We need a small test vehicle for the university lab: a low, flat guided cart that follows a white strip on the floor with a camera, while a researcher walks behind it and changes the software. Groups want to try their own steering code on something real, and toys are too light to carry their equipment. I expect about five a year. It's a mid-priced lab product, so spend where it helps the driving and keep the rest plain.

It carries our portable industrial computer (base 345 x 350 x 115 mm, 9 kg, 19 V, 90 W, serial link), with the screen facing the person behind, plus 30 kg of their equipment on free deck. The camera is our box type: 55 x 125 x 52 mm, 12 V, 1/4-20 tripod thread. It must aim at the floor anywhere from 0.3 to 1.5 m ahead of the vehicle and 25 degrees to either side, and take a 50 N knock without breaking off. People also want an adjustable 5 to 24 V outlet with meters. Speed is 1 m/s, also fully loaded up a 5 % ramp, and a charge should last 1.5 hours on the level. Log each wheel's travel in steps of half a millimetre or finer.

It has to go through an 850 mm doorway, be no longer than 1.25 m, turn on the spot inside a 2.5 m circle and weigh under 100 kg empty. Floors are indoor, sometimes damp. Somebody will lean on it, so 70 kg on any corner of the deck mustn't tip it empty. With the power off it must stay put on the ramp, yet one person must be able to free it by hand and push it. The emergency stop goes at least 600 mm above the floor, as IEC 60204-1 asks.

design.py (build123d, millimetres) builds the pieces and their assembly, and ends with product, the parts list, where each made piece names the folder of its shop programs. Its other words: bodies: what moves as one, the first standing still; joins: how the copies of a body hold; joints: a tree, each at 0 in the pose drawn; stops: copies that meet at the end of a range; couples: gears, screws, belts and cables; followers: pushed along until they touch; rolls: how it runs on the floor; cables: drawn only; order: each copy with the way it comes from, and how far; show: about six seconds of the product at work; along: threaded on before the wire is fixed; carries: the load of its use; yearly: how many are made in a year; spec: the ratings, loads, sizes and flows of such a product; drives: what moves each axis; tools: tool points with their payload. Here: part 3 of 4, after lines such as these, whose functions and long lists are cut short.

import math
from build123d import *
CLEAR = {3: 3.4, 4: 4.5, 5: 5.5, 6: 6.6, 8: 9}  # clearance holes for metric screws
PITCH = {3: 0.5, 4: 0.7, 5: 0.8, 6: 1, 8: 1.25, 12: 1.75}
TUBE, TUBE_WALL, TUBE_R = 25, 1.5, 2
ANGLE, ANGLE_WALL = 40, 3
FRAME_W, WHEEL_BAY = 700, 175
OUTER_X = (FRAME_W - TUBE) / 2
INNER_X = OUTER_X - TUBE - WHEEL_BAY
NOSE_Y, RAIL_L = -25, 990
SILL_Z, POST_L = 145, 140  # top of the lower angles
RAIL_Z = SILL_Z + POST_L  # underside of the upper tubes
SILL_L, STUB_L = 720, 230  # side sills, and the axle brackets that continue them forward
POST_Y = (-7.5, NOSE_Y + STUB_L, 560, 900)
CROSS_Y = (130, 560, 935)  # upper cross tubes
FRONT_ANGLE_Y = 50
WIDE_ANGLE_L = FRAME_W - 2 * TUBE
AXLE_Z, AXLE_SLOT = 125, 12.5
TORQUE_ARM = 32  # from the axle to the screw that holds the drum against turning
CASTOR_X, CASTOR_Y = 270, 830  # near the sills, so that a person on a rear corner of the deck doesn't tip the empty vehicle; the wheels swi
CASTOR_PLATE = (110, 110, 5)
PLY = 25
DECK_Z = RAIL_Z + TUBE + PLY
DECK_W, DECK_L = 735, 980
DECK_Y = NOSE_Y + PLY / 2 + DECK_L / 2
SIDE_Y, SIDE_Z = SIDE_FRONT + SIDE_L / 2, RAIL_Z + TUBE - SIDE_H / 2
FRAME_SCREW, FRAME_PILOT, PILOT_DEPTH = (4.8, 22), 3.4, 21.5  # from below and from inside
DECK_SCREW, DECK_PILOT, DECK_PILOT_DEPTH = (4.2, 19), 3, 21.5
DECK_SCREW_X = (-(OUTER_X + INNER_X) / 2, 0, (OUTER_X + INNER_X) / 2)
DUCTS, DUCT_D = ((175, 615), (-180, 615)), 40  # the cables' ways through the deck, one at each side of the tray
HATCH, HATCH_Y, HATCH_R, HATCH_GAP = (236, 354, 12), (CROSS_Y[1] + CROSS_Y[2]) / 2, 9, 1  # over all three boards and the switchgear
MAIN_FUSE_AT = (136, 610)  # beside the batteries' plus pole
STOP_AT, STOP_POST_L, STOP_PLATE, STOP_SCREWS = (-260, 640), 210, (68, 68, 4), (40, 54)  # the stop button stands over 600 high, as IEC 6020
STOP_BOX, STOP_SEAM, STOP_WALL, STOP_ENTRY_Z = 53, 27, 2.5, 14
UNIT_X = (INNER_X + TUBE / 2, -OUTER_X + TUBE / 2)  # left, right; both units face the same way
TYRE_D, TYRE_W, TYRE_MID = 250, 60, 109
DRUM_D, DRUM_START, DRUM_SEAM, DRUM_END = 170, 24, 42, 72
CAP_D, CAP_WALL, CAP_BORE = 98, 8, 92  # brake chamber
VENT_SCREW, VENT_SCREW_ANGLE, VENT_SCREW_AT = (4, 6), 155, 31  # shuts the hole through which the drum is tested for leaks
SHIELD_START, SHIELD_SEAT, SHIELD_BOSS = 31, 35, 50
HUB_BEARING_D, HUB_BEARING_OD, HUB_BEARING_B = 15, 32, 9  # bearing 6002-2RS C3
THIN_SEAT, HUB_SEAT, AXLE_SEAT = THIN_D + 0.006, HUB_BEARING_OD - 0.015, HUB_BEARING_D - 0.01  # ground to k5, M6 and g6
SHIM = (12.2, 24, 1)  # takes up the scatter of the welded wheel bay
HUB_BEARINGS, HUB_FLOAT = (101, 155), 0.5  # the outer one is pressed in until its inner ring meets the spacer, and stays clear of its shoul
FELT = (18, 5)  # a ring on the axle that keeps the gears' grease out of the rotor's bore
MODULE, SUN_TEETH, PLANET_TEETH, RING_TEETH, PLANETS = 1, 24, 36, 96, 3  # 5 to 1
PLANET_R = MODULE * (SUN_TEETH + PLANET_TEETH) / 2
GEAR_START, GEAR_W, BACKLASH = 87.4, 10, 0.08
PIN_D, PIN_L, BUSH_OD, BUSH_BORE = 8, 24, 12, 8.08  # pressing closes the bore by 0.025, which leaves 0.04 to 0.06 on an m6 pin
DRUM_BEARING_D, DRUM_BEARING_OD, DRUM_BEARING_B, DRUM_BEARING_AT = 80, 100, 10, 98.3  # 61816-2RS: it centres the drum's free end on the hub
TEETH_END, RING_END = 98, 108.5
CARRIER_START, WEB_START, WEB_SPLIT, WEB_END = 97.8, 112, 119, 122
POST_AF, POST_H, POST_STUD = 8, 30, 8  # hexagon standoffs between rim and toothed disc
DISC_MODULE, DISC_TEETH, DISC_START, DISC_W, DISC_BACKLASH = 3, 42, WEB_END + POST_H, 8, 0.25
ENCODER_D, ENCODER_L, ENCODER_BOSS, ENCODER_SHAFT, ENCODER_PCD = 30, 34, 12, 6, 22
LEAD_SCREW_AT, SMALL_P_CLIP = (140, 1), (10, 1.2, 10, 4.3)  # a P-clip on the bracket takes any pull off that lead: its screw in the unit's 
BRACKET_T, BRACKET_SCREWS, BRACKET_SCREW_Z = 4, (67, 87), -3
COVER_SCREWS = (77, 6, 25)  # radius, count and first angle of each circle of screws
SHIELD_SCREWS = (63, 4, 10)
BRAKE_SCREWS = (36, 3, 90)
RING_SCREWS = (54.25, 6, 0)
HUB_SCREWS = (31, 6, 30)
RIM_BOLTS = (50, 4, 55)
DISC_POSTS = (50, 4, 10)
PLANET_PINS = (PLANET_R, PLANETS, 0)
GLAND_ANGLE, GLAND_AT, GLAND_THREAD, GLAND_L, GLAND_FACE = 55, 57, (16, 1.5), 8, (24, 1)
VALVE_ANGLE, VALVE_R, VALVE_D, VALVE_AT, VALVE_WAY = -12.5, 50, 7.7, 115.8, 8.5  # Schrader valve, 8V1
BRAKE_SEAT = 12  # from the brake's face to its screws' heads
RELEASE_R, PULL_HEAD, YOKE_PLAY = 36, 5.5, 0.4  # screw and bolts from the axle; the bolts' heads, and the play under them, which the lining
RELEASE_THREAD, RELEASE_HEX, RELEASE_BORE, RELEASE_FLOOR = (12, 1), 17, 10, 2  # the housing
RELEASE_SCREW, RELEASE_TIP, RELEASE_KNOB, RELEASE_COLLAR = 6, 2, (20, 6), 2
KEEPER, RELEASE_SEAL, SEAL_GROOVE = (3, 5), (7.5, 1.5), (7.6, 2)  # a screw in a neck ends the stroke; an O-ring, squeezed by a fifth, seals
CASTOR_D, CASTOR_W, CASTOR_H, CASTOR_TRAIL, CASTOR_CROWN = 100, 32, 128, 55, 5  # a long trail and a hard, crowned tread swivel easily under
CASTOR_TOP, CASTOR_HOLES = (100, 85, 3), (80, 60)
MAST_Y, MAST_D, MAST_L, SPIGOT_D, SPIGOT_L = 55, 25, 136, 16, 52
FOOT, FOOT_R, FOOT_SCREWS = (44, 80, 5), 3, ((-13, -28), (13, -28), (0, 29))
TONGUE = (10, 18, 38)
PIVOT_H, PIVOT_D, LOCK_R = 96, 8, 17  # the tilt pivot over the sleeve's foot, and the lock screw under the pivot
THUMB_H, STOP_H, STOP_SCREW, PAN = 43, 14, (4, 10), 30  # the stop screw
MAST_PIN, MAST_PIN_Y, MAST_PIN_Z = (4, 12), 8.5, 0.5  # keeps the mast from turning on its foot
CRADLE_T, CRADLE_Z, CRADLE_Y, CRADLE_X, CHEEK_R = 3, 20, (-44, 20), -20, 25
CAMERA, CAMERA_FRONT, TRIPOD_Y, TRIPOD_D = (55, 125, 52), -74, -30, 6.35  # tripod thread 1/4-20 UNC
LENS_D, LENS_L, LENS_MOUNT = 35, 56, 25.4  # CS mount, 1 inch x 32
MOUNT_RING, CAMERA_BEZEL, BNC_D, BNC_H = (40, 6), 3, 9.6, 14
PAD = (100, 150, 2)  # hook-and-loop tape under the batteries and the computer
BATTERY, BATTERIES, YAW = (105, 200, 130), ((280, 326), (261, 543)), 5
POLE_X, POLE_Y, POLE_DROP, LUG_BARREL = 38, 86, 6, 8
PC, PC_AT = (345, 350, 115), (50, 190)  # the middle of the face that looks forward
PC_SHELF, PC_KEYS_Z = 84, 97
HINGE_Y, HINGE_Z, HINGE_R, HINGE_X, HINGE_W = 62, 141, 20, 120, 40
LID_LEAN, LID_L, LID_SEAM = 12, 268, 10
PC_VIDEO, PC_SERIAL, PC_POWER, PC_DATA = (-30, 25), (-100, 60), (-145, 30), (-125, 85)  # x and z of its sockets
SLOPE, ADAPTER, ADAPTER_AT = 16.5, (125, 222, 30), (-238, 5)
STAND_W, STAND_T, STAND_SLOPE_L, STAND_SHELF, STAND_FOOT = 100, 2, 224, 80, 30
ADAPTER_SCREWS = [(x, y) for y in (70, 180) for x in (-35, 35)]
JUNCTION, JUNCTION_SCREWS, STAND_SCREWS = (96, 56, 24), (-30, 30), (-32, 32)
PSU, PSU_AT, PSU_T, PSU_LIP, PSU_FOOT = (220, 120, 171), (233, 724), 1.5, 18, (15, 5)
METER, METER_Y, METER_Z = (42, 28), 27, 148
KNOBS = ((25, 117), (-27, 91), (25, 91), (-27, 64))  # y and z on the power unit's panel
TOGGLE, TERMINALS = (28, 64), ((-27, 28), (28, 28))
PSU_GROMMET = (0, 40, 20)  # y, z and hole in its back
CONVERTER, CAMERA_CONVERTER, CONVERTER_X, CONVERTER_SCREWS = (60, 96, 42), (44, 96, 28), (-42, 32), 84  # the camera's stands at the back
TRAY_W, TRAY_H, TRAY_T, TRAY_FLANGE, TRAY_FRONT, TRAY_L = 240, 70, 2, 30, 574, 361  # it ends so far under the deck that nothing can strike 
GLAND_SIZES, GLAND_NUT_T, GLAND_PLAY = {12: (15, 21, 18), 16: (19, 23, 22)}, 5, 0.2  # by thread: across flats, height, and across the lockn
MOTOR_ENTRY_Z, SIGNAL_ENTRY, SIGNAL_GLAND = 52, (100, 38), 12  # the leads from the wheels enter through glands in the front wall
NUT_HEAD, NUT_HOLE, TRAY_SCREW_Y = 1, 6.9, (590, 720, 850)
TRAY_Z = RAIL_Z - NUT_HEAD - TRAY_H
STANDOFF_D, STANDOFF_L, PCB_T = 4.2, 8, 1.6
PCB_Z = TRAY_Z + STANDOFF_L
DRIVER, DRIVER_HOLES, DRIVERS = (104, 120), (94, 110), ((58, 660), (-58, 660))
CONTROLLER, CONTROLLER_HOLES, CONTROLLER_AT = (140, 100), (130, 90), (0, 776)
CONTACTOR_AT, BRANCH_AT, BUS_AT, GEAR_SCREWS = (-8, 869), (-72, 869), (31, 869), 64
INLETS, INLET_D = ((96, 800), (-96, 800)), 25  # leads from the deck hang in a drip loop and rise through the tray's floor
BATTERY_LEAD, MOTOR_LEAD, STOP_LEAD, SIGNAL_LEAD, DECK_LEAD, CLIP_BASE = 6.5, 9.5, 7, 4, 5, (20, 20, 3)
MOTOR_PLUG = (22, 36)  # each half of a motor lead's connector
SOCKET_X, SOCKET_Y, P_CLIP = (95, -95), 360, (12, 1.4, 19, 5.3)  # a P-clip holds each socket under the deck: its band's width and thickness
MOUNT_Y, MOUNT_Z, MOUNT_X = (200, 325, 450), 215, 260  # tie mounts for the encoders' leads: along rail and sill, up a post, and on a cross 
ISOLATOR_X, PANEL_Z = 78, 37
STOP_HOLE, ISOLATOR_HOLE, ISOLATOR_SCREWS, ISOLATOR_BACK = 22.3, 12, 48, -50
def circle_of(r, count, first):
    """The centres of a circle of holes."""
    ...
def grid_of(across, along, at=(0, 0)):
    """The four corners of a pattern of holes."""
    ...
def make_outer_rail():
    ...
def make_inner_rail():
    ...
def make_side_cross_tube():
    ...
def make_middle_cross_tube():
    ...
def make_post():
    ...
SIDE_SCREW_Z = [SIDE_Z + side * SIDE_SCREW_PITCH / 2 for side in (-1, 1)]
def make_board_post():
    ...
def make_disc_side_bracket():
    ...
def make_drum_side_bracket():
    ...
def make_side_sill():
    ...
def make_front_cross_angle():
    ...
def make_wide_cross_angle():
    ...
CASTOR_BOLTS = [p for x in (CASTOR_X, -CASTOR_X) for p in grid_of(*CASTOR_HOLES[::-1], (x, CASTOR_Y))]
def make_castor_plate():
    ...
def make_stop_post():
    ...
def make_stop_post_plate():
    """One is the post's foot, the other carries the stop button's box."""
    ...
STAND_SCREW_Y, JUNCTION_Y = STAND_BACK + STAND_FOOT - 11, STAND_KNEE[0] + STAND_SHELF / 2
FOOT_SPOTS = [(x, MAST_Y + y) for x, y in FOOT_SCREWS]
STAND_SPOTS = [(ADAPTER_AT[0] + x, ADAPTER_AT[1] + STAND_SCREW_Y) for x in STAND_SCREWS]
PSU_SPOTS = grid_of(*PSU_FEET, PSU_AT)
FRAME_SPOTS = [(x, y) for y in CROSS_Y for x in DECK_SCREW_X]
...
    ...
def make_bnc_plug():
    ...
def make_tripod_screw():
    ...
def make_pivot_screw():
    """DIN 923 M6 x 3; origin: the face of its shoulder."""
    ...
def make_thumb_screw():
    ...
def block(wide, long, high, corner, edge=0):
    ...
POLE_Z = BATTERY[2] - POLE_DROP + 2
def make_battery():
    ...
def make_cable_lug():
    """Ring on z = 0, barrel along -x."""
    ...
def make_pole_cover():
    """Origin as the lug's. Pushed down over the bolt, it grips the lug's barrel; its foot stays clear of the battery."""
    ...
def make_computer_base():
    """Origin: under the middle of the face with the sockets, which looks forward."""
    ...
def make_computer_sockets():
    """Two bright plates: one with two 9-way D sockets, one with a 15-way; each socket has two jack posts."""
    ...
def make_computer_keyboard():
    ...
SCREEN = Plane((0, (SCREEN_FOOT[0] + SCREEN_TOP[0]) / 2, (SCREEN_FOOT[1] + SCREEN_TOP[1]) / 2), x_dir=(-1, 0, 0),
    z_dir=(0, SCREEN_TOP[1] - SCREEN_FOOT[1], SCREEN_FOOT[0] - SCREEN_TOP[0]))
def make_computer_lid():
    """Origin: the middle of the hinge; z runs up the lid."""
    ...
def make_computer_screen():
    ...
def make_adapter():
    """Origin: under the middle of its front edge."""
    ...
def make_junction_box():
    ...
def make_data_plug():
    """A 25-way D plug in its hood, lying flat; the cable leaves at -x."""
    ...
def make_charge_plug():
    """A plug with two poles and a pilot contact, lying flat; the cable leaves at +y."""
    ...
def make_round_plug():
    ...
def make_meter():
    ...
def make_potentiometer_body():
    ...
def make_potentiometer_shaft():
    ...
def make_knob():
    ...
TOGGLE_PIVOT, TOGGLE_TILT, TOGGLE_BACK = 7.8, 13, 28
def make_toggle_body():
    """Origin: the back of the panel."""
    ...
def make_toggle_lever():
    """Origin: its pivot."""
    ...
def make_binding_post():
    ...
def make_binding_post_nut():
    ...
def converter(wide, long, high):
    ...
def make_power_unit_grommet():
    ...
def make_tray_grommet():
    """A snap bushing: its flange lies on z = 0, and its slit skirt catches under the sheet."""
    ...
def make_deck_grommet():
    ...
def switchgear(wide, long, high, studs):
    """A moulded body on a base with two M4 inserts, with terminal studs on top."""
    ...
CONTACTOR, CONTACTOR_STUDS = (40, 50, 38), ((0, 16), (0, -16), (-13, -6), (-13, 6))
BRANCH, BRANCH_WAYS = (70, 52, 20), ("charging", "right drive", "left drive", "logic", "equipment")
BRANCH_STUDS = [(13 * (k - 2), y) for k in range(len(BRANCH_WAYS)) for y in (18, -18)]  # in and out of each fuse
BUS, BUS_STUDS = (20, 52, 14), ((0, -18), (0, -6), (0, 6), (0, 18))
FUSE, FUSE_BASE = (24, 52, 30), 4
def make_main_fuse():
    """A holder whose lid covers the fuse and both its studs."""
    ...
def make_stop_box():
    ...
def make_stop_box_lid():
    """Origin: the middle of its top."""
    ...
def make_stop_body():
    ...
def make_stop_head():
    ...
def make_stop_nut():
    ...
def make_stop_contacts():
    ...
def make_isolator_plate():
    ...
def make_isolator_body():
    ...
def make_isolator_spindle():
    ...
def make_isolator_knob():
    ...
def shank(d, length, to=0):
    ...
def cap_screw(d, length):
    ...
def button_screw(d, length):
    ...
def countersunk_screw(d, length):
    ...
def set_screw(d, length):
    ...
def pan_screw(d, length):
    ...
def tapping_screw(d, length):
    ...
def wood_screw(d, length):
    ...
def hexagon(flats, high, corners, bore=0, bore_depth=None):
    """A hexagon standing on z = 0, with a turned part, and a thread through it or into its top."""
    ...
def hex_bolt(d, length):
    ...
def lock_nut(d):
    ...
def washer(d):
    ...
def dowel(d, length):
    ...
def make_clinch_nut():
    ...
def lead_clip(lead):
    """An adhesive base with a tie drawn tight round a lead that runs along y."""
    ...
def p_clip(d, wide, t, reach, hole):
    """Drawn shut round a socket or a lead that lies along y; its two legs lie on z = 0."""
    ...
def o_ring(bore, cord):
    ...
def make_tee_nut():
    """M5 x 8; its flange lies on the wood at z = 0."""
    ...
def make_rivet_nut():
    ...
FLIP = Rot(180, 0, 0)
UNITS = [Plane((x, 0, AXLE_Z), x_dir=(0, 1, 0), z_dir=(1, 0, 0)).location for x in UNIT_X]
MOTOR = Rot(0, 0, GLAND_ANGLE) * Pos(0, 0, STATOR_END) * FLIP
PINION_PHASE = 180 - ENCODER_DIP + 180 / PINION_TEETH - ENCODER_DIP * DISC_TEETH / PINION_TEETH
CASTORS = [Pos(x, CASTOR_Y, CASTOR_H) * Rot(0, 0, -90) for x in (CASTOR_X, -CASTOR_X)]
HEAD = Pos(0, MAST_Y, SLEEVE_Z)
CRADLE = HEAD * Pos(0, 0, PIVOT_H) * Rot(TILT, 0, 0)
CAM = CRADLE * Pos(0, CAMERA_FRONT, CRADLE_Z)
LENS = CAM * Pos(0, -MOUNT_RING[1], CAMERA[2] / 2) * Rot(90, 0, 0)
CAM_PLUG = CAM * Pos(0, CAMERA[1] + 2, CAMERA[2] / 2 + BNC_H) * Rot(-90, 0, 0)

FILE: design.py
CELLS = [Pos(*at, DECK_Z + PAD[2]) * Rot(0, 0, YAW) for at in BATTERIES]
LUGS = [cell * Pos(side * POLE_X, POLE_Y, POLE_Z) * Rot(0, 0, turn) for cell, turns in zip(CELLS, ((-50, -90), (-40, 0))) for side, turn in zip((1, -1), turns)]  # minus, plus, minus, plus
COMPUTER = Pos(*PC_AT, DECK_Z + PAD[2]) * Rot(0, 0, YAW)
LID = COMPUTER * Pos(0, HINGE_Y, HINGE_Z) * Rot(LID_LEAN, 0, 0)
PC_PLUG = COMPUTER * Pos(PC_VIDEO[0], 0, PC_VIDEO[1]) * Rot(90, 0, 0)
STAND = Pos(*ADAPTER_AT, DECK_Z)
JUNCTION_BOX = STAND * Pos(0, JUNCTION_Y, STAND_TOP)
POWER_UNIT = Pos(*PSU_AT, DECK_Z + PSU_FOOT[1])
FASCIA = POWER_UNIT * Plane.YZ.offset(CHASSIS[0] / 2).location
SWITCH = FASCIA * Pos(*TOGGLE, -PSU_T)
ISOLATOR = Plane((ISOLATOR_X, TRAY_FRONT + TRAY_L, TRAY_Z + PANEL_Z), x_dir=(1, 0, 0), z_dir=(0, 1, 0)).location
STOP_BASE = Pos(*STOP_AT, DECK_Z + 2 * STOP_PLATE[2] + STOP_POST_L)
STOP, STOP_GLAND = STOP_BASE * Pos(0, 0, STOP_BOX), STOP_BASE * Plane.YZ.offset(STOP_PLATE[0] / 2).location * Pos(0, STOP_ENTRY_Z)
BRAKE, RELEASE = Pos(0, 0, SHIELD_START) * FLIP, Pos(0, -RELEASE_R, 0) * FLIP
DATA_PLUG, CHARGE_PLUG = Pos(76, 158, DECK_Z), Pos(-140, 28, DECK_Z)
ROUND_PLUG = COMPUTER * Pos(118, 16, PC[2] + 9.5) * Rot(0, 90, 0)
FLOOR_Z = TRAY_Z + TRAY_T
MOTOR_CLIPS = [Pos(*p) * Rot(0, 180, 0) for x, (entry, _) in zip((180, -290), MOTOR_ENTRIES) for p in ((x, CROSS_Y[0], RAIL_Z), (entry, CROSS_Y[1] - 100, DECK_Z - PLY))]  # two on each lead
MOTOR_GLANDS, SIGNAL_GLANDS = [[Pos(x, TRAY_FRONT, TRAY_Z + z) * Rot(90, 0, 0) for x, z in spots] for spots in (MOTOR_ENTRIES, SIGNAL_ENTRIES)]
PLUG_CLIPS = [Pos(x, SOCKET_Y, DECK_Z - PLY) * Rot(0, 180, 0) for x in SOCKET_X]
MOTOR_PLUGS = [clip * Pos(0, -16, MOTOR_PLUG[0] / 2 + P_CLIP[1]) * Rot(-90, 0, 0) for clip in PLUG_CLIPS]
LEAD_SCREW = Pos(*LEAD_SCREW_AT, WHEEL_BAY + ANGLE_WALL)
ENCODER_CLIP = LEAD_SCREW * Rot(0, 0, 90) * Pos(-SMALL_P_CLIP[2], 0)
SIGNAL_CLIPS = [Pos(WIDE_ANGLE_L / 2, MOUNT_Y[-1], AXLE_Z) * Rot(0, -90, 0), Pos(OUTER_X, POST_Y[2] - TUBE / 2, MOUNT_Z) * Rot(90, 0, 0),
                Pos(MOUNT_X, CROSS_Y[1] - TUBE / 2, RAIL_Z + TUBE / 2) * Rot(90, 0, 90),
                *[Pos(-INNER_X - TUBE / 2, y, RAIL_Z + TUBE / 2) * Rot(0, -90, 0) for y in MOUNT_Y]]  # three on each lead
DECK_CLIPS = [Pos(-168, 520, DECK_Z), Pos(-176.7, 300, DECK_Z)]  # on the serial and the charging lead
CLINCHES = [*[POWER_UNIT * Pos(*p) * FLIP for p in CONVERTER_SPOTS],
            *[POWER_UNIT * Pos(x, side * (CHASSIS[1] / 2 - PSU_T), z) * Rot(90 * side, 0, 0) for x, side, z in HOOD_SCREWS]]


def along_x(x, y, z, way=1):
    return Pos(x, y, z) * Rot(0, 90 * way, 0)


def on_axles(*places):
    """The same places in the left and then in the right wheel unit."""
    return [unit * place for unit in UNITS for place in places]


def at(*stations):
    return on_axles(*[Pos(0, 0, s) for s in stations])


def round_axles(circle, station, turn=Location()):
    return on_axles(*[Pos(*p, station) * turn for p in circle_of(*circle)])


def copies(piece, places):
    return [place * piece for place in places]


if __name__ == "__main__":
    flange_left, flange_right = Rot(0, 90, 0), Rot(0, 180, 0)
    flange_aft, flange_fore = Rot(0, 0, 90) * flange_left, Rot(0, 0, -90) * flange_left
    tube_z, cheek_x = RAIL_Z + TUBE / 2, TONGUE[0] + CRADLE_T
    planets = on_axles(*[Rot(0, 0, k * 360 / PLANETS) * Pos(PLANET_R, 0, GEAR_START) * Rot(0, 0, 180 / PLANET_TEETH) for k in range(PLANETS)])
    pinions = on_axles(Pos(*ENCODER_AT, DISC_START) * Rot(0, 0, PINION_PHASE))
    encoder, pots = Pos(*ENCODER_AT, WHEEL_BAY), [FASCIA * Pos(*p, -PSU_T) for p in KNOBS]
    axle_ends = [Pos(0, 0, -ANGLE_WALL) * FLIP, Pos(0, 0, WHEEL_BAY + ANGLE_WALL)]
    bracket_screws = on_axles(*[Pos(y, BRACKET_SCREW_Z, WHEEL_BAY + ANGLE_WALL) for y in BRACKET_SCREWS])
    assembly = Compound(children=[
        *copies(make_outer_rail(), [Pos(x, NOSE_Y, tube_z) for x in (OUTER_X, -OUTER_X)]),  # Outer rail

        *copies(make_inner_rail(), [Pos(x, NOSE_Y, tube_z) for x in (INNER_X, -INNER_X)]),  # Inner rail
        *copies(make_side_cross_tube(), [Pos(x, y, tube_z) for x in DECK_SCREW_X[::-2] for y in CROSS_Y]),  # Side cross tube
        *copies(make_middle_cross_tube(), [Pos(0, y, tube_z) for y in CROSS_Y]),  # Middle cross tube
        *copies(make_post(), [*[Pos(x, POST_Y[0], SILL_Z) for x in (OUTER_X, -OUTER_X, INNER_X, -INNER_X)], *[Pos(x, POST_Y[1], SILL_Z) for x in (INNER_X, -INNER_X)]]),  # Post
        *copies(make_board_post(), [Pos(x, y, SILL_Z) * Rot(0, 0, a) for x, a in ((OUTER_X, 0), (-OUTER_X, 180)) for y in POST_Y[1:]]),  # Board post
        *copies(make_disc_side_bracket(), [Pos(x + WHEEL_BAY, NOSE_Y, SILL_Z) * flange_left for x in UNIT_X]),  # Disc side bracket
        *copies(make_drum_side_bracket(), [Pos(x, NOSE_Y, SILL_Z) * flange_right for x in UNIT_X]),  # Drum side bracket
        *copies(make_side_sill(), [Pos(side * WIDE_ANGLE_L / 2, NOSE_Y + STUB_L, SILL_Z) * turn for side, turn in ((1, flange_left), (-1, flange_right))]),  # Side sill
        Pos(0, FRONT_ANGLE_Y, SILL_Z - ANGLE_WALL) * flange_aft * make_front_cross_angle(),  # Front cross angle-1
        *copies(make_wide_cross_angle(), [Pos(0, NOSE_Y + STUB_L, SILL_Z) * flange_aft, Pos(0, CASTOR_Y - CASTOR_PLATE[1] / 2, SILL_Z) * flange_fore, Pos(0, CASTOR_Y + CASTOR_PLATE[1] / 2, SILL_Z) * flange_aft]),  # Wide cross angle
        *copies(make_castor_plate(), [Pos(x, CASTOR_Y, CASTOR_H) for x in (CASTOR_X, -CASTOR_X)]),  # Castor plate
        *copies(make_castor_top(), CASTORS),  # Castor top
        *copies(make_castor_fork(), CASTORS),  # Castor fork
        *copies(make_castor_wheel(), CASTORS),  # Castor wheel
        *copies(hex_bolt(8, 20), [Pos(*p, CASTOR_H + CASTOR_PLATE[2]) for p in CASTOR_BOLTS]),  # Castor bolt
        *copies(lock_nut(8), [Pos(*p, CASTOR_H - CASTOR_TOP[2]) * FLIP for p in CASTOR_BOLTS]),  # Castor nut

        Pos(0, DECK_Y, DECK_Z - PLY) * make_deck(),  # Deck-1
        Pos(0, HATCH_Y, DECK_Z - HATCH[2]) * make_deck_hatch(),  # Deck hatch-1
        Pos(0, HATCH_Y, DECK_Z - REBATE_DEPTH) * make_hatch_gasket(),  # Hatch gasket-1
        *copies(make_tee_nut(), [Pos(*p, DECK_Z - PLY) * FLIP for p in HATCH_SPOTS + STOP_SPOTS]),  # Tee nut
        *copies(countersunk_screw(5, 25), [Pos(*p, DECK_Z) for p in HATCH_SPOTS]),  # Hatch screw
        *copies(make_end_trim(), [Pos(0, DECK_Y, DECK_Z - PLY / 2) * Rot(0, 0, a) * Pos(0, DECK_L / 2) for a in (180, 0)]),  # End trim
        *copies(make_side_trim(), [Pos(0, DECK_Y, DECK_Z - PLY / 2) * Rot(0, 0, a) * Pos(0, DECK_W / 2) for a in (-90, 90)]),  # Side trim
        *copies(make_side_board(), [Plane((side * FRAME_W / 2, SIDE_Y, SIDE_Z), x_dir=(0, 1, 0), z_dir=(side, 0, 0)).location for side in (1, -1)]),  # Side board
        *copies(tapping_screw(*FRAME_SCREW), [Pos(*p, RAIL_Z + TUBE - TUBE_WALL) * FLIP for p in FRAME_SPOTS]),  # Deck screw
        *copies(tapping_screw(*FRAME_SCREW), [along_x(side * (FRAME_W / 2 - TUBE_WALL), y, z, -side) for side in (1, -1) for y in POST_Y[1:] for z in SIDE_SCREW_Z]),  # Side screw
        *copies(make_deck_grommet(), [Pos(*p, DECK_Z) for p in DUCTS]),  # Deck grommet

        *copies(make_axle(), UNITS),  # Axle
        *copies(make_drum(), UNITS),  # Drum
        *copies(make_drum_cover(), UNITS),  # Drum cover
        *copies(cap_screw(5, 20), round_axles(COVER_SCREWS, DRUM_START + COVER_CBORE[1], FLIP)),  # Cover screw
        *copies(button_screw(*VENT_SCREW), on_axles(VENT_SCREW_SEAT)),  # Vent screw
        *copies(gland(MOTOR_LEAD), on_axles(GLAND_SEAT) + MOTOR_GLANDS),  # Cable gland
        *copies(make_stator_stack(), on_axles(MOTOR)),  # Stator stack
        *copies(make_stator_windings(), on_axles(MOTOR)),  # Stator windings
        *copies(make_hall_board(), on_axles(MOTOR)),  # Hall board
        *copies(make_rotor_ring(), on_axles(MOTOR)),  # Rotor ring
        *copies(make_rotor_shaft(), UNITS),  # Rotor shaft
        *copies(bearing_ring(ROTOR_BEARING, True), at(SHIELD_SEAT, INNER_BEARING)),  # Rotor bearing outer ring
        *copies(bearing_balls(ROTOR_BEARING), at(SHIELD_SEAT, INNER_BEARING)),  # Rotor bearing balls
        *copies(bearing_seals(ROTOR_BEARING), at(SHIELD_SEAT, INNER_BEARING)),  # Rotor bearing seals
        *copies(bearing_ring(ROTOR_BEARING, False), at(SHIELD_SEAT, INNER_BEARING)),  # Rotor bearing inner ring
        *copies(ring(AXLE_SEAT, *FELT, 0.2), at(FELT_START)),  # Felt ring
        *copies(make_bearing_shield(), UNITS),  # Bearing shield
        *copies(button_screw(4, 12), round_axles(SHIELD_SCREWS, SHIELD_START, FLIP)),  # Shield screw
        *copies(make_brake_body(), on_axles(BRAKE)),  # Brake body
        *copies(make_brake_plate(), on_axles(BRAKE)),  # Brake plate
        *copies(make_brake_rotor(), on_axles(BRAKE)),  # Brake rotor
        *copies(make_brake_yoke(), on_axles(BRAKE)),  # Brake yoke
        *copies(cap_screw(4, 16), round_axles(BRAKE_SCREWS, SHIELD_START - BRAKE_SEAT, FLIP)),  # Brake screw
        *copies(make_release_housing(), on_axles(RELEASE)),  # Release housing
        *copies(make_release_screw(), on_axles(RELEASE)),  # Release screw
        *copies(o_ring(*RELEASE_SEAL), on_axles(RELEASE * Pos(0, 0, SEAL_Z + SEAL_GROOVE[1] / 2))),  # Release seal
        *copies(cap_screw(*KEEPER), on_axles(RELEASE * Pos(0, RELEASE_HEX / 2, KEEPER_Z) * Rot(-90, 0, 0))),  # Keeper screw
        *copies(make_sun_gear(), UNITS),  # Sun gear
        *copies(make_planet_gear(), planets),  # Planet gear
        *copies(make_planet_bush(), planets),  # Planet bush
        *copies(dowel(PIN_D, PIN_L), round_axles(PLANET_PINS, WEB_START - PIN_L)),  # Planet pin
        *copies(make_ring_gear(), UNITS),  # Ring gear
        *copies(button_screw(4, 30), round_axles(RING_SCREWS, RING_END)),  # Ring screw
        *copies(bearing_ring(DRUM_BEARING, True), at(DRUM_BEARING_AT)),  # Drum bearing outer ring
        *copies(bearing_balls(DRUM_BEARING), at(DRUM_BEARING_AT)),  # Drum bearing balls
        *copies(bearing_seals(DRUM_BEARING), at(DRUM_BEARING_AT)),  # Drum bearing seals
        *copies(bearing_ring(DRUM_BEARING, False), at(DRUM_BEARING_AT)),  # Drum bearing inner ring
        *copies(make_hub(), UNITS),  # Hub
        *copies(bearing_ring(HUB_BEARING, True), at(*HUB_BEARINGS)),  # Hub bearing outer ring
        *copies(bearing_balls(HUB_BEARING), at(*HUB_BEARINGS)),  # Hub bearing balls
        *copies(bearing_seals(HUB_BEARING), at(*HUB_BEARINGS)),  # Hub bearing seals
        *copies(bearing_ring(HUB_BEARING, False), at(*HUB_BEARINGS)),  # Hub bearing inner ring
        *copies(make_inner_spacer(), at(HUB_BEARINGS[0] + HUB_BEARING_B)),  # Inner spacer
        *copies(make_outer_spacer(), at(HUB_BEARINGS[1] + HUB_BEARING_B)),  # Outer spacer
        *copies(ring(*SHIM, 0.1), at(WHEEL_BAY - SHIM[2])),  # Axle shim
        *copies(make_inner_rim(), UNITS),  # Inner rim
        *copies(make_outer_rim(), UNITS),  # Outer rim
        *copies(make_tyre(), at(TYRE_MID)),  # Tyre
        *copies(make_inner_tube(), on_axles(Pos(0, 0, TYRE_MID) * Rot(0, 0, VALVE_ANGLE - 90))),  # Inner tube
        *copies(hex_bolt(5, 10), round_axles(RIM_BOLTS, WEB_END)),  # Rim bolt
        *copies(cap_screw(6, 16), round_axles(HUB_SCREWS, WEB_END)),  # Hub screw
        *copies(hexagon(POST_AF, POST_H, [*shank(5, POST_STUD), (0, 0)], 5, 12), round_axles(DISC_POSTS, WEB_END)),  # Disc standoff
        *copies(make_toothed_disc(), at(DISC_START)),  # Toothed disc
        *copies(countersunk_screw(5, 16), round_axles(DISC_POSTS, DISC_START + DISC_W)),  # Disc screw
        *copies(washer(12), on_axles(*axle_ends)),  # Axle washer
        *copies(lock_nut(12), on_axles(*[end * Pos(0, 0, 2.5) for end in axle_ends])),  # Axle nut
        *copies(cap_screw(6, 10), on_axles(Pos(TORQUE_ARM, 0, -ANGLE_WALL) * FLIP)),  # Torque screw
        *copies(make_encoder_bracket(), on_axles(encoder * Pos(0, 0, -BRACKET_T))),  # Encoder bracket
        *copies(washer(4), bracket_screws),  # Bracket washer
        *copies(button_screw(4, 8), [place * Pos(0, 0, 0.8) for place in bracket_screws]),  # Bracket screw
        *copies(make_encoder_body(), on_axles(encoder)),  # Encoder body
        *copies(make_encoder_shaft(), on_axles(encoder * Rot(0, 0, PINION_PHASE))),  # Encoder shaft
        *copies(button_screw(3, 8), on_axles(*[encoder * Pos(*p, -BRACKET_T) * FLIP for p in circle_of(*ENCODER_SCREWS)])),  # Encoder screw
        *copies(make_encoder_pinion(), pinions),  # Encoder pinion
        *copies(set_screw(3, 6), [pinion * along_x(ENCODER_SHAFT / 2 - 0.5 + 6, 0, PINION_SCREW_Z) for pinion in pinions]),  # Pinion screw

        Pos(0, MAST_Y, DECK_Z) * make_mast_foot(),  # Mast foot-1
        *copies(wood_screw(4, 25), [Pos(*p, DECK_Z + FOOT[2] - 0.1) for p in FOOT_SPOTS]),  # Foot screw
        Pos(0, MAST_Y, DECK_Z + FOOT[2]) * make_mast(),  # Mast-1
        Pos(0, MAST_Y, DECK_Z) * FLIP * countersunk_screw(5, 16),  # Mast screw-1
        Pos(0, MAST_Y + MAST_PIN_Y, DECK_Z + MAST_PIN_Z) * dowel(*MAST_PIN),  # Mast pin-1
        HEAD * Pos(0, (SPIGOT_D - 0.06) / 2, STOP_H) * Rot(-90, 0, 0) * cap_screw(*STOP_SCREW),  # Pan stop screw-1
        HEAD * make_pan_sleeve(),  # Pan sleeve-1
        HEAD * along_x((SPIGOT_D - 0.06) / 2 + 12, 0, THUMB_H) * make_thumb_screw(),  # Pan lock screw-1
        CRADLE * make_tilt_bracket(),  # Tilt bracket-1
        HEAD * along_x(TONGUE[0], 0, PIVOT_H) * make_pivot_screw(),  # Pivot screw-1
        HEAD * along_x(cheek_x, 0, PIVOT_H - LOCK_R) * washer(5),  # Tilt lock washer-1
        HEAD * along_x(cheek_x + 1, 0, PIVOT_H - LOCK_R) * cap_screw(5, 12),  # Tilt lock screw-1
        CRADLE * Pos(0, TRIPOD_Y, CRADLE_Z - CRADLE_T) * FLIP * make_tripod_screw(),  # Tripod screw-1
        CAM * make_camera_case(),  # Camera case-1
        CAM * make_camera_boards(),  # Camera boards-1
        LENS * make_lens_barrel(),  # Lens barrel-1
        LENS * Pos(0, 0, LENS_L - 12) * make_lens_glass(),  # Lens glass-1
        *copies(make_bnc_plug(), [CAM_PLUG, PC_PLUG]),  # Video plug

        *copies(block(*PAD, 3), [*[cell * Pos(0, 0, -PAD[2]) for cell in CELLS], *[COMPUTER * Pos(x, PC[1] / 2, -PAD[2]) for x in (HINGE_X, -HINGE_X)]]),  # Hook-and-loop pad
        *copies(make_battery(), CELLS),  # Battery
        *copies(make_cable_lug(), LUGS),  # Cable lug
        *copies(hex_bolt(5, 10), [lug * Pos(0, 0, 1) for lug in LUGS]),  # Pole bolt
        *copies(make_pole_cover(), LUGS),  # Pole cover
        Pos(*MAIN_FUSE_AT, DECK_Z) * make_main_fuse(),  # Main fuse-1
        *copies(tapping_screw(*DECK_SCREW), [Pos(*p, DECK_Z + FUSE_BASE) for p in FUSE_SPOTS]),  # Main fuse screw
        COMPUTER * make_computer_base(),  # Computer base-1
        COMPUTER * make_computer_sockets(),  # Computer sockets-1
        COMPUTER * Pos(0, PC[1] - 85, PC_KEYS_Z - 10) * make_computer_keyboard(),  # Computer keyboard-1
        LID * make_computer_lid(),  # Computer lid-1
        LID * SCREEN.location * Pos(0, 0, -3) * make_computer_screen(),  # Computer screen-1
        DATA_PLUG * make_data_plug(),  # Data plug-1
        CHARGE_PLUG * make_charge_plug(),  # Charge plug-1
        ROUND_PLUG * make_round_plug(),  # Round plug-1
        STAND * make_adapter_stand(),  # Adapter stand-1
        STAND * RAMP * make_adapter(),  # Computer adapter-1
        JUNCTION_BOX * make_junction_box(),  # Junction box-1
        *copies(pan_screw(3, 6), [*[STAND * RAMP * Pos(*p, -STAND_T) * FLIP for p in ADAPTER_SCREWS], *[JUNCTION_BOX * Pos(x, 0, -STAND_T) * FLIP for x in JUNCTION_SCREWS]]),  # Adapter screw
        *copies(tapping_screw(*DECK_SCREW), [Pos(*p, DECK_Z + STAND_T) for p in STAND_SPOTS]),  # Stand screw

        POWER_UNIT * make_power_unit_chassis(),  # Power unit chassis-1
        *copies(make_clinch_nut(), CLINCHES),  # Clinch nut
        POWER_UNIT * make_power_unit_hood(),  # Power unit hood-1
        *copies(pan_screw(3, 6), [POWER_UNIT * Pos(x, side * PSU[1] / 2, z) * Rot(-90 * side, 0, 0) for x, side, z in HOOD_SCREWS]),  # Hood screw
        *copies(ring(CLEAR[4], *PSU_FOOT, 0.5), [Pos(*p, DECK_Z) for p in PSU_SPOTS]),  # Power unit foot
        *copies(tapping_screw(*DECK_SCREW), [Pos(*p, DECK_Z + PSU_FOOT[1] + PSU_T) for p in PSU_SPOTS]),  # Power unit screw
        POWER_UNIT * Pos(CONVERTER_X[0], 0, PSU_T) * converter(*CAMERA_CONVERTER),  # Camera converter-1
        POWER_UNIT * Pos(CONVERTER_X[1], 0, PSU_T) * converter(*CONVERTER),  # Converter-1
        *copies(pan_screw(3, 6), [POWER_UNIT * Pos(*p, PSU_T + 3) for p in CONVERTER_SPOTS]),  # Converter screw
        *copies(make_meter(), [FASCIA * Pos(y, METER_Z) for y in (-METER_Y, METER_Y)]),  # Meter
        *copies(make_potentiometer_body(), pots),  # Potentiometer body
        *copies(make_potentiometer_shaft(), pots),  # Potentiometer shaft
        *copies(hexagon(10, 2.5, None, 7), [FASCIA * Pos(*p) for p in KNOBS]),  # Potentiometer nut
        *copies(make_knob(), [pot * Pos(0, 0, 2.5) for pot in pots]),  # Knob
        SWITCH * make_toggle_body(),  # Toggle switch body-1
        SWITCH * Pos(0, 0, TOGGLE_PIVOT) * Rot(0, -TOGGLE_TILT, 0) * make_toggle_lever(),  # Toggle switch lever-1
        FASCIA * Pos(*TOGGLE) * hexagon(14, 2.5, None, 12),  # Toggle switch nut-1
        *copies(make_binding_post(), [FASCIA * Pos(*p) for p in TERMINALS]),  # Binding post
        *copies(make_binding_post_nut(), [FASCIA * Pos(*p, -PSU_T) * FLIP for p in TERMINALS]),  # Binding post nut
        POWER_UNIT * along_x(-CHASSIS[0] / 2, *PSU_GROMMET[:2], -1) * make_power_unit_grommet(),  # Power unit grommet-1

        *copies(make_stop_post_plate(), [Pos(*STOP_AT, DECK_Z), STOP_BASE * Pos(0, 0, -STOP_PLATE[2])]),  # Stop post plate
        Pos(*STOP_AT, DECK_Z + STOP_PLATE[2]) * make_stop_post(),  # Stop post-1
        *copies(button_screw(5, 30), [Pos(*p, DECK_Z + STOP_PLATE[2]) for p in STOP_SPOTS]),  # Stop post screw
        STOP_BASE * make_stop_box(),  # Stop box-1
        *copies(button_screw(5, 12), [STOP_BASE * Pos(*p, -STOP_PLATE[2]) * FLIP for p in grid_of(*STOP_SCREWS)]),  # Stop box screw
        STOP_GLAND * gland(STOP_LEAD),  # Stop box gland-1
        STOP * make_stop_box_lid(),  # Stop box lid-1
        STOP * make_stop_body(),  # Stop button body-1
        STOP * make_stop_head(),  # Stop button head-1
        STOP * make_stop_nut(),  # Stop button nut-1
        STOP * make_stop_contacts(),  # Stop button contacts-1

        *copies(make_rivet_nut(), [Pos(*p, RAIL_Z) * FLIP for p in TRAY_SPOTS]),  # Rivet nut
        Pos(0, TRAY_FRONT, TRAY_Z) * make_tray(),  # Tray-1
        *copies(button_screw(5, 16), [Pos(*p, RAIL_Z - NUT_HEAD - TRAY_T) * FLIP for p in TRAY_SPOTS]),  # Tray screw
        *copies(ring(3, STANDOFF_D, STANDOFF_L, 0.05), [Pos(*p, TRAY_Z) for p in STANDOFF_SPOTS]),  # Board standoff
        *copies(make_driver_board(), [Pos(*p, PCB_Z) for p in DRIVERS]),  # Driver board
        Pos(*CONTROLLER_AT, PCB_Z) * make_controller_board(),  # Controller board-1
        *copies(button_screw(3, 6), [Pos(*p, PCB_Z + PCB_T) for p in STANDOFF_SPOTS]),  # Board screw
        Pos(*CONTACTOR_AT, FLOOR_Z) * switchgear(*CONTACTOR, CONTACTOR_STUDS),  # Contactor-1
        Pos(*BRANCH_AT, FLOOR_Z) * switchgear(*BRANCH, BRANCH_STUDS),  # Branch fuses-1
        Pos(*BUS_AT, FLOOR_Z) * switchgear(*BUS, BUS_STUDS),  # Minus bar-1
        *copies(button_screw(4, 8), [Pos(*p, TRAY_Z) * FLIP for p in GEAR_SPOTS]),  # Switchgear screw
        *copies(make_tray_grommet(), [Pos(*p, FLOOR_Z) for p in INLETS]),  # Tray grommet
        *copies(gland_nut(GLAND_THREAD[0]), [place * Pos(0, 0, -TRAY_T) * FLIP for place in MOTOR_GLANDS]),  # Cable gland nut
        *copies(gland(SIGNAL_LEAD, SIGNAL_GLAND), SIGNAL_GLANDS),  # Encoder gland
        *copies(gland_nut(SIGNAL_GLAND), [place * Pos(0, 0, -TRAY_T) * FLIP for place in SIGNAL_GLANDS]),  # Encoder gland nut
        ISOLATOR * make_isolator_plate(),  # Isolator plate-1
        ISOLATOR * make_isolator_body(),  # Isolator body-1
        ISOLATOR * make_isolator_spindle(),  # Isolator spindle-1
        ISOLATOR * make_isolator_knob(),  # Isolator knob-1
        *copies(button_screw(4, 16), [ISOLATOR * Pos(*p, 3.5) for p in grid_of(ISOLATOR_SCREWS, ISOLATOR_SCREWS)]),  # Isolator screw

        *copies(lead_clip(MOTOR_LEAD), MOTOR_CLIPS),  # Motor lead clip
        *copies(p_clip(MOTOR_PLUG[0], *P_CLIP), PLUG_CLIPS),  # Motor socket clip
        *copies(tapping_screw(*FRAME_SCREW), [Pos(*p, DECK_Z - PLY - 2 * P_CLIP[1]) * FLIP for p in CLIP_SPOTS]),  # Clip screw
        *copies(motor_connector(True), MOTOR_PLUGS),  # Motor socket
        *copies(motor_connector(False), [place * FLIP for place in MOTOR_PLUGS]),  # Motor plug
        *copies(p_clip(SIGNAL_LEAD, *SMALL_P_CLIP), on_axles(ENCODER_CLIP)),  # Encoder P-clip
        *copies(button_screw(4, 12), on_axles(LEAD_SCREW * Pos(0, 0, 2 * SMALL_P_CLIP[1]))),  # P-clip screw
        *copies(lock_nut(4), on_axles(LEAD_SCREW * Pos(0, 0, -ANGLE_WALL) * FLIP)),  # P-clip nut
        *copies(lead_clip(SIGNAL_LEAD), SIGNAL_CLIPS),  # Encoder lead clip
        *copies(lead_clip(DECK_LEAD), DECK_CLIPS),  # Deck lead clip
    ])


# ---------------------------------------------------------------- product

X, Y, Z = (1, 0, 0), (0, 1, 0), (0, 0, 1)
SIDES = ("left", "right")


def neg(way):
    return tuple(-v for v in way)


def spot(place, *local):
    return tuple(round(v, 2) for v in (place * Pos(*local)).position)


def heading(place, *local):
    return tuple(round(v, 4) for v in (place * Pos(*local)).position - place.position)


def n(name, *numbers):
    """Copies by number; one number gives all copies up to it."""
    return [f"{name}-{k}" for k in (numbers if len(numbers) > 1 else range(1, numbers[0] + 1))]


def of(unit, name, count=1):
    """The copies of a piece that belong to wheel unit 0 or 1."""
    return [f"{name}-{unit * count + k + 1}" for k in range(count)]


def made(name, material, finish, *threads):
    return {name: {"folder": name.lower().replace(" ", "_"), "material": material, "finish": finish, **({"threads": list(threads)} if threads else {})}}


def sold(name, material, finish, grams, *threads, **more):
    return {"bought": name, "material": material, "finish": finish, "grams": grams, **({"threads": list(threads)} if threads else {}), **more}


def thread(d, start, end, male=False, pitch=None):
    return {"male": male, "d": d, "pitch": pitch or PITCH[d], "from": list(start), "to": list(end)}


def tapped(d, spots, z0, z1):
    return [thread(d, (*p, z0), (*p, z1)) for p in spots]


STEEL, ALLOY, FRAME_PAINT, DRUM_PAINT, WHITE = "mild steel S235", "aluminium 6061-T6", "#b4b6b6 paint", "#55585b paint", "#e4e4e0 paint"
MOTOR_NAME = "frameless torque motor 115 x 25, bore 72, 4.3 N m, with a Hall sensor board, 110 C PTC thermistors in its windings and solder pins"
BRAKE_NAME = "flat spring-applied brake 4 N m, 24 V 20 W, 87 x 17, disc for a 25 square, with hand release yoke"
THIN_NAME = "sealed thin section ball bearing 61806-2RS C3, 30 x 42 x 7, 2.9 kN"
HUB_BEARING_NAME = "sealed ball bearing 6002-2RS C3, 15 x 32 x 9, 2.85 kN"
DRUM_BEARING_NAME = "sealed thin section ball bearing 61816-2RS, 80 x 100 x 10, 11 kN"
CONNECTOR_NAME = "sealed inline motor connector, keyed, 3 x 25 A and 8 x 2 A, push-pull latch"
TYRE_NAME = "ribbed pneumatic tyre 250 x 60 for a 5 inch rim, with inner tube, 150 kg"
CASTOR_NAME = "swivel castor with 55 trail, top plate 100 x 85, crowned wheel 100 x 32 of hard polyurethane, 200 kg"
ENCODER_NAME = "incremental shaft encoder 30 mm, 500 lines, 5 V, 6 mm shaft"
CAMERA_NAME = "colour CCD box camera 12 V 3 W, CS mount"
LENS_NAME = "CS-mount lens 6 mm f/1.4"
PC_NAME = "portable industrial computer 19 V 90 W with frame grabber and friction-hinged display"
POT_NAME = "rotary potentiometer 16 mm, 10k linear, D shaft 15, M7"
POST_NAME = "insulated panel terminal for a 4 mm plug, M4 stud with collar nut, 10 A"
STOP_NAME = "emergency stop station, box 68 x 68 with M5 inserts, 40 mm head, twist release, 2 NC"
ISOLATOR_NAME = "rotary battery isolator 100 A 32 V DC, 2 positions 0-1, plate 64 x 64"
TOGGLE_NAME = "toggle switch on-off, 20 A, M12 bush with loose nut"
GEAR_INSERTS = tapped(4, [(0, -GEAR_SCREWS / 2), (0, GEAR_SCREWS / 2)], 0, 8)
GLAND, SMALL_GLAND = [sold(f"cable gland M{d} x 1.5, for {leads}", "PA6", "black plastic", grams, thread(d, (0, 0, 0), (0, 0, -GLAND_L), True, GLAND_THREAD[1]))
                      for d, leads, grams in ((GLAND_THREAD[0], "5 to 10", 7), (SIGNAL_GLAND, "3.5 to 7", 3.9))]
GLAND_NUT, SMALL_GLAND_NUT = [sold(f"locknut M{d} x 1.5 for a cable gland", "PA6", "black plastic", grams, thread(d, (0, 0, 0), (0, 0, GLAND_NUT_T), pitch=GLAND_THREAD[1]))
                              for d, grams in ((GLAND_THREAD[0], 1.3), (SIGNAL_GLAND, 1))]
BEARING_PARTS = ("outer ring", "balls", "seals", "inner ring")


def bearing(name, sold_as, *grams):
    looks = (("bearing steel", "ground steel"), ("steel balls in a brass cage", "brass"), ("rubber NBR", "black rubber"), ("bearing steel", "ground steel"))
    return {f"{name} {part}": sold(sold_as, *look, mass) for part, look, mass in zip(BEARING_PARTS, looks, grams)}


PIECES = {
    **{k: v for name in ("Outer rail", "Inner rail", "Side cross tube", "Middle cross tube", "Post", "Board post", "Disc side bracket", "Drum side bracket",
                         "Side sill", "Front cross angle", "Wide cross angle", "Castor plate", "Stop post", "Stop post plate") for k, v in made(name, STEEL, FRAME_PAINT).items()},
    **made("Deck", "plywood", "#929494 paint"), **made("Deck hatch", "plywood", "#929494 paint"), **made("Side board", "plywood", "#7c7e80 paint"),
    **made("End trim", "beech", "#9c9e9e paint"), **made("Side trim", "beech", "#9c9e9e paint"),
    **made("Axle", "alloy steel 42CrMo4", "zinc steel"), **made("Inner spacer", "free-cutting steel 11SMnPb30", "zinc steel"),
    **made("Outer spacer", "free-cutting steel 11SMnPb30", "zinc steel"),
    **made("Drum", ALLOY, DRUM_PAINT), **made("Drum cover", "aluminium 7075-T6", DRUM_PAINT, thread(RELEASE_THREAD[0], (0, -RELEASE_R, 0), (0, -RELEASE_R, CAP_WALL), pitch=RELEASE_THREAD[1])),
    **made("Bearing shield", "steel C45", "steel"), **made("Rotor shaft", "aluminium 7075-T6", "aluminium"),
    **made("Sun gear", "alloy steel 42CrMo4", "steel"), **made("Planet gear", "alloy steel 42CrMo4", "steel"), **made("Ring gear", "alloy steel 42CrMo4", "blackened steel"),
    **made("Hub", "steel C45", "blackened steel"), **made("Inner rim", ALLOY, "#2c2d2f paint"), **made("Outer rim", ALLOY, "#2c2d2f paint"),
    **made("Toothed disc", "steel C45", "#6a6c6e paint"), **made("Encoder pinion", "acetal (POM)", "#77797b plastic"), **made("Encoder bracket", STEEL, DRUM_PAINT),
    **made("Mast foot", ALLOY, WHITE), **made("Mast", ALLOY, WHITE), **made("Pan sleeve", ALLOY, WHITE), **made("Tilt bracket", STEEL, "black paint"),
    **made("Adapter stand", STEEL, "black paint"), **made("Power unit chassis", "steel DC01", "#5c5e60 paint"), **made("Power unit hood", "steel DC01", "#808284 paint"),
    **made("Tray", "aluminium 5052-H32", "aluminium"), **made("Driver board", "FR4", "green"), **made("Controller board", "FR4", "green"),
    **made("Planet bush", "phosphor bronze", "bronze"), **made("Hatch gasket", "foam", "black rubber"),
    **made("Release housing", "stainless steel 303", "steel", thread(RELEASE_THREAD[0], (0, 0, HOUSING_GROOVES[0][1]), (0, 0, RELEASE_END), True, RELEASE_THREAD[1]),
           thread(RELEASE_SCREW, (0, 0, RELEASE_FLOOR), (0, 0, RELEASE_END))),
    **made("Release screw", "brass C360", "brass", thread(RELEASE_SCREW, (0, 0, SCREW_GROOVES[0][1]), (0, 0, TIP_Z), True)),

    **{name: {"bought": size} for name, size in {
        "Castor bolt": "ISO4017 M8x20", "Castor nut": "ISO7040 M8", "Deck screw": "TAPPING 4.8x22", "Side screw": "TAPPING 4.8x22", "Clip screw": "TAPPING 4.8x22", "Cover screw": "ISO4762 M5x20",
        "Shield screw": "ISO7380 M4x12", "Brake screw": "ISO4762 M4x16", "Ring screw": "ISO7380 M4x30", "Hatch screw": "ISO10642 M5x25", "Stop post screw": "ISO7380 M5x30",
        "Stop box screw": "ISO7380 M5x12", "Main fuse screw": "TAPPING 4.2x19", "Rim bolt": "ISO4017 M5x10", "Hub screw": "ISO4762 M6x16", "Disc screw": "ISO10642 M5x16", "Axle washer": "ISO7089 M12",
        "Axle nut": "ISO7040 M12", "Torque screw": "ISO4762 M6x10", "Bracket screw": "ISO7380 M4x8", "Encoder screw": "ISO7380 M3x8", "Pinion screw": "ISO4026 M3x6",
        "Bracket washer": "ISO7089 M4", "Foot screw": "WOOD 4x25", "Mast screw": "ISO10642 M5x16", "Mast pin": "ISO2338 4x12", "Pan stop screw": "ISO4762 M4x10", "Clinch nut": "CLINCH M3",
        "Tilt lock washer": "ISO7089 M5", "Tilt lock screw": "ISO4762 M5x12", "Pole bolt": "ISO4017 M5x10", "Adapter screw": "ISO7045 M3x6", "Stand screw": "TAPPING 4.2x19",
        "Hood screw": "ISO7045 M3x6", "Power unit screw": "TAPPING 4.2x19", "Converter screw": "ISO7045 M3x6", "Tray screw": "ISO7380 M5x16",
        "Board standoff": "STANDOFF M3x8", "Board screw": "ISO7380 M3x6", "Switchgear screw": "ISO7380 M4x8", "Isolator screw": "ISO7380 M4x16",
        "Vent screw": "ISO7380 M4x6", "Release seal": "ORING 7.5x1.5", "Keeper screw": "ISO4762 M3x5", "P-clip screw": "ISO7380 M4x12", "P-clip nut": "ISO10511 M4"}.items()},
    "Castor top": sold(CASTOR_NAME, "zinc steel", "zinc steel", 295),
    "Castor fork": sold(CASTOR_NAME, "zinc steel", "zinc steel", 304),
    "Castor wheel": sold(CASTOR_NAME, "PA6 with a polyurethane tread", "#303234 plastic", 190),
    "Cable gland": GLAND,
    "Cable gland nut": GLAND_NUT,
    "Encoder gland": SMALL_GLAND,
    "Encoder gland nut": SMALL_GLAND_NUT,
    "Stop box gland": GLAND,
    "Tee nut": sold("tee nut M5 x 8, four prongs, steel", "mild steel", "zinc steel", 2.7, thread(5, (0, 0, -6.8), (0, 0, 1.2))),
    "Deck grommet": sold("cable bushing for a 40 mm hole, flange 48, 27 long", "ABS", "black plastic", 9),
    "Stator stack": sold(MOTOR_NAME, "laminated silicon steel", "steel", 549),
    "Stator windings": sold(MOTOR_NAME, "copper, potted", "copper", 370),
    "Hall board": sold(MOTOR_NAME, "copper wire in ptfe, glass-epoxy board", "green", 5),
    "Rotor ring": sold(MOTOR_NAME, "steel ring with neodymium magnets", "nickel", 367),
    **bearing("Rotor bearing", THIN_NAME, 12, 2.8, 0.5, 10.2),
    **bearing("Hub bearing", HUB_BEARING_NAME, 16, 5, 0.8, 8.5),
    **bearing("Drum bearing", DRUM_BEARING_NAME, 70, 26, 2, 58),
    "Felt ring": sold("felt sealing ring 15 x 18 x 5", "felt", "grey", 0.2),
    "Brake body": sold(BRAKE_NAME, STEEL, "zinc steel", 340),
    "Brake plate": sold(BRAKE_NAME, STEEL, "nitrided grey steel", 130),
    "Brake rotor": sold(BRAKE_NAME, "steel disc with linings", "black linings", 45),
    "Brake yoke": sold(BRAKE_NAME, "spring steel", "zinc steel", 33),
    "Axle shim": sold("shim washer 12 x 24 x 1, from a set of 0.5 to 1.5", "spring steel", "bright steel", 2.6),
    "Planet pin": sold("hardened dowel pin ISO 8734 8 x 24", "hardened steel", "ground steel", 9.4),
    "Tyre": sold(TYRE_NAME, "rubber", "black rubber", 900),
    "Inner tube": sold(TYRE_NAME, "butyl rubber", "black rubber", 150, flexible=True),
    "Disc standoff": sold("male-female hexagon standoff M5 x 30 + 8, 8 across flats, steel", "steel", "zinc steel", 12, thread(5, (0, 0, 0), (0, 0, -POST_STUD), True),
        *tapped(5, [(0, 0)], POST_H, POST_H - 12)),
    "Encoder body": sold(ENCODER_NAME, "aluminium", "black paint", 70, *tapped(3, circle_of(*ENCODER_SCREWS), 0, 6)),
    "Encoder shaft": sold(ENCODER_NAME, "stainless steel", "steel", 9),
    "Pan lock screw": sold("knurled thumb screw M6 x 12, with collar, head 24 x 15", "stainless steel 303", WHITE, 28, thread(6, (0, 0, 0), (0, 0, -12), True)),
    "Pivot screw": sold("slotted pan head shoulder screw DIN 923 M6 x 3", "steel", "blackened steel", 5.5, thread(6, (0, 0, 0), (0, 0, -9), True)),
    "Tripod screw": sold("camera screw 1/4-20 x 8, slotted", "steel", "blackened steel", 8, thread(TRIPOD_D, (0, 0, 0), (0, 0, -8), True, 1.27)),
    "Camera case": sold(CAMERA_NAME, "aluminium", "#f0f0ec paint", 260, thread(TRIPOD_D, (0, TRIPOD_Y - CAMERA_FRONT, 0), (0, TRIPOD_Y - CAMERA_FRONT, 7.5), pitch=1.27),
                        thread(LENS_MOUNT, (0, -MOUNT_RING[1], CAMERA[2] / 2), (0, 0, CAMERA[2] / 2), pitch=0.794)),
    "Camera boards": sold(CAMERA_NAME, "FR4", "green", 90),
    "Lens barrel": sold(LENS_NAME, "aluminium", "black paint", 70, thread(LENS_MOUNT, (0, 0, 0), (0, 0, -4), True, 0.794)),
    "Lens glass": sold(LENS_NAME, "glass", "#14181c plastic", 20),
    "Video plug": sold("BNC plug 75 ohm, crimp, with boot", "brass", "nickel", 14),
    "Hook-and-loop pad": sold("self-adhesive hook-and-loop pad 150 x 100, both halves", "PA6", "black plastic", 18),
    "Battery": sold("sealed lead-acid battery 12 V 24 Ah, M5 poles", "ABS", "#1c1d1f plastic", 7800, *tapped(5, [(-POLE_X, POLE_Y), (POLE_X, POLE_Y)], POLE_Z, POLE_Z - 11)),
    "Cable lug": sold("tubular cable lug M5, 10 mm2", "copper", "tin", 4),
    "Pole cover": sold("soft push-on insulating cover for an M5 cable lug and its bolt", "PVC", "black rubber", 2.8),
    "Computer base": sold(PC_NAME, "ABS", "#37393b plastic", 6600),
    "Computer sockets": sold(PC_NAME, "steel", "#8a8c8e paint", 22),
    "Computer keyboard": sold(PC_NAME, "ABS", "#deded8 plastic", 400),
    "Computer lid": sold(PC_NAME, "ABS", "#37393b plastic", 1600),
    "Computer screen": sold(PC_NAME, "glass", "#101418 plastic", 600),
    "Data plug": sold("D-sub plug 25-way with hood", "ABS", "#dcdcd6 plastic", 45),
    "Charge plug": sold("charging plug with two poles and a pilot contact, shrouded, 24 V 10 A", "PVC", "#303234 plastic", 35),
    "Round plug": sold("DIN plug 5-way", "ABS", "#d4d4ce plastic", 15),
    "Computer adapter": sold("DC-DC adapter, 18 to 32 V in, 19 V 120 W out", "ABS", "#55575a plastic", 900, *tapped(3, ADAPTER_SCREWS, 0, 6)),
    "Junction box": sold("junction box with fused terminals, 1 A for the camera and 7.5 A for the adapter", "ABS", "#e8e8e4 plastic", 120, *tapped(3, [(x, 0) for x in JUNCTION_SCREWS], 0, 6)),
    "Power unit foot": sold("rubber foot 15 x 5, screw-on", "rubber", "black rubber", 1),
    "Camera converter": sold("isolated DC-DC converter, 18 to 36 V in, fixed 12 V 15 W out, with overvoltage protection", "aluminium", "aluminium", 140),
    "Converter": sold("isolated adjustable DC-DC converter, 24 V in, 5 to 24 V 150 W out", "aluminium", "aluminium", 450),
    "Meter": sold("snap-in panel meter 30 V 10 A, 42 x 28", "ABS", "#c8cac8 plastic", 25),
    "Potentiometer body": sold(POT_NAME, "zinc steel", "zinc steel", 6.5, thread(7, (0, 0, 1), (0, 0, 7), True, 0.75)),
    "Potentiometer shaft": sold(POT_NAME, "aluminium", "aluminium", 1.6),
    "Potentiometer nut": sold(POT_NAME, "brass", "nickel", 0.8, thread(7, (0, 0, 0), (0, 0, 2.5), pitch=0.75)),
    "Knob": sold("push-on control knob 19 x 15, 6 mm D shaft", "ABS", "black plastic", 3),
    "Toggle switch body": sold(TOGGLE_NAME, "bakelite", "nickel", 20, thread(12, (0, 0, 0.5), (0, 0, 12), True, 1)),
    "Toggle switch lever": sold(TOGGLE_NAME, "brass", "chrome", 5),
    "Toggle switch nut": sold(TOGGLE_NAME, "brass", "nickel", 1.2, thread(12, (0, 0, 0), (0, 0, 2.5), pitch=1)),
    "Binding post": sold(POST_NAME, "brass", "nickel", 7, thread(4, (0, 0, -PSU_T), (0, 0, -18), True)),
    "Binding post nut": sold(POST_NAME, "brass", "nickel", 1, thread(4, (0, 0, 0), (0, 0, 4.7))),
    "Power unit grommet": sold("rubber grommet for a 20 mm hole, 20 x 15, 1.5 mm panel", "rubber", "black rubber", 1.5),
    "Tray grommet": sold("nylon snap bushing for a 25 mm hole, bore 22, 2 mm panel", "PA6", "black plastic", 1.8),
    "Rivet nut": sold("blind rivet nut M5, flat head, sheet 0.5-3, steel", "zinc steel", "zinc steel", 2, thread(5, (0, 0, -6.5), (0, 0, -12))),
    "Contactor": sold("DC contactor 50 A, coil 24 V 4 W", "PA6-GF30", "black plastic", 190, *GEAR_INSERTS),
    "Main fuse": sold("bolt-down fuse 60 A 32 V in a splash-proof holder with lid", "PA6-GF30", "black plastic", 60),
    "Branch fuses": sold("five-way blade fuse block with fuses 10, 25, 25, 5 and 15 A, 32 V", "PA6-GF30", "black plastic", 110, *GEAR_INSERTS),
    "Motor lead clip": sold("self-adhesive cable tie mount 20 x 20 with its tie, drawn to 9.5", "PA6", "black plastic", 1.5),
    "Motor socket clip": sold("nylon P-clip 22 mm, 12 wide, M5, black", "PA6", "black plastic", 2),
    "Motor socket": sold(CONNECTOR_NAME, "PA6", "black plastic", 20),
    "Motor plug": sold(CONNECTOR_NAME, "PA6", "black plastic", 24),
    "Encoder P-clip": sold("nylon P-clip 4 mm, 10 wide, M4, black", "PA6", "black plastic", 0.55),
    "Encoder lead clip": sold("self-adhesive cable tie mount 20 x 20 with its tie, drawn to 4", "PA6", "black plastic", 1.5),
    "Deck lead clip": sold("self-adhesive cable tie mount 20 x 20 with its tie, drawn to 5", "PA6", "black plastic", 1.5),
    "Minus bar": sold("terminal bar 4 x M5, 100 A", "PA6-GF30", "black plastic", 60, *GEAR_INSERTS),
    "Stop box": sold(STOP_NAME, "PC", "grey plastic", 55, *tapped(5, grid_of(*STOP_SCREWS), 0, 9),
                     thread(GLAND_THREAD[0], (STOP_PLATE[0] / 2, 0, STOP_ENTRY_Z), (STOP_PLATE[0] / 2 - GLAND_L, 0, STOP_ENTRY_Z), pitch=GLAND_THREAD[1])),
    "Stop box lid": sold(STOP_NAME, "PC", "yellow plastic", 35),
    "Stop button body": sold(STOP_NAME, "pa6", "black plastic", 14, thread(22, (0, 0, -13), (0, 0, -0.5), True, 1.5)),
    "Stop button head": sold(STOP_NAME, "pa6", "red plastic", 14),
    "Stop button nut": sold(STOP_NAME, "pa6", "grey plastic", 4, thread(22, (0, 0, -STOP_WALL), (0, 0, -STOP_WALL - 6), pitch=1.5)),
    "Stop button contacts": sold(STOP_NAME, "pa6", "grey plastic", 28),
    "Isolator plate": sold(ISOLATOR_NAME, "abs", "grey plastic", 20),
    "Isolator body": sold(ISOLATOR_NAME, "pa6", "black plastic", 165, *tapped(4, grid_of(ISOLATOR_SCREWS, ISOLATOR_SCREWS), -TRAY_T, -14)),
    "Isolator spindle": sold(ISOLATOR_NAME, "zinc steel", "zinc steel", 7),
    "Isolator knob": sold(ISOLATOR_NAME, "pa6", "black plastic", 14),
}

# The frame is MIG welded.
OUTER_BRACKETS, INNER_BRACKETS = ["Disc side bracket-1", "Drum side bracket-2"], ["Drum side bracket-1", "Disc side bracket-2"]
WELDS = [
    *[(tube, rail) for u in (0, 1) for tube in of(u, "Side cross tube", 3) for rail in (f"Outer rail-{u + 1}", f"Inner rail-{u + 1}")],
    *[(tube, rail) for tube in n("Middle cross tube", 3) for rail in n("Inner rail", 2)],
    *zip(n("Post", 6), [*n("Outer rail", 2), *n("Inner rail", 2), *n("Inner rail", 2)]),
    *zip(n("Post", 6), [*OUTER_BRACKETS, *INNER_BRACKETS, *INNER_BRACKETS]),
    *[(post, other) for u in (0, 1) for post in of(u, "Board post", 3) for other in (f"Outer rail-{u + 1}", f"Side sill-{u + 1}")],
    *zip(OUTER_BRACKETS, n("Side sill", 2)), *zip(OUTER_BRACKETS, n("Board post", 1, 4)), *[(post, "Wide cross angle-1") for post in n("Post", 5, 6)],
    *[(angle, sill) for angle in n("Wide cross angle", 3) for sill in n("Side sill", 2)],
    *[(angle, bracket) for angle in ("Front cross angle-1", "Wide cross angle-1") for bracket in INNER_BRACKETS],
    *[(plate, angle) for plate in n("Castor plate", 2) for angle in n("Wide cross angle", 2, 3)],
    *[(plate, "Stop post-1") for plate in n("Stop post plate", 2)],
]
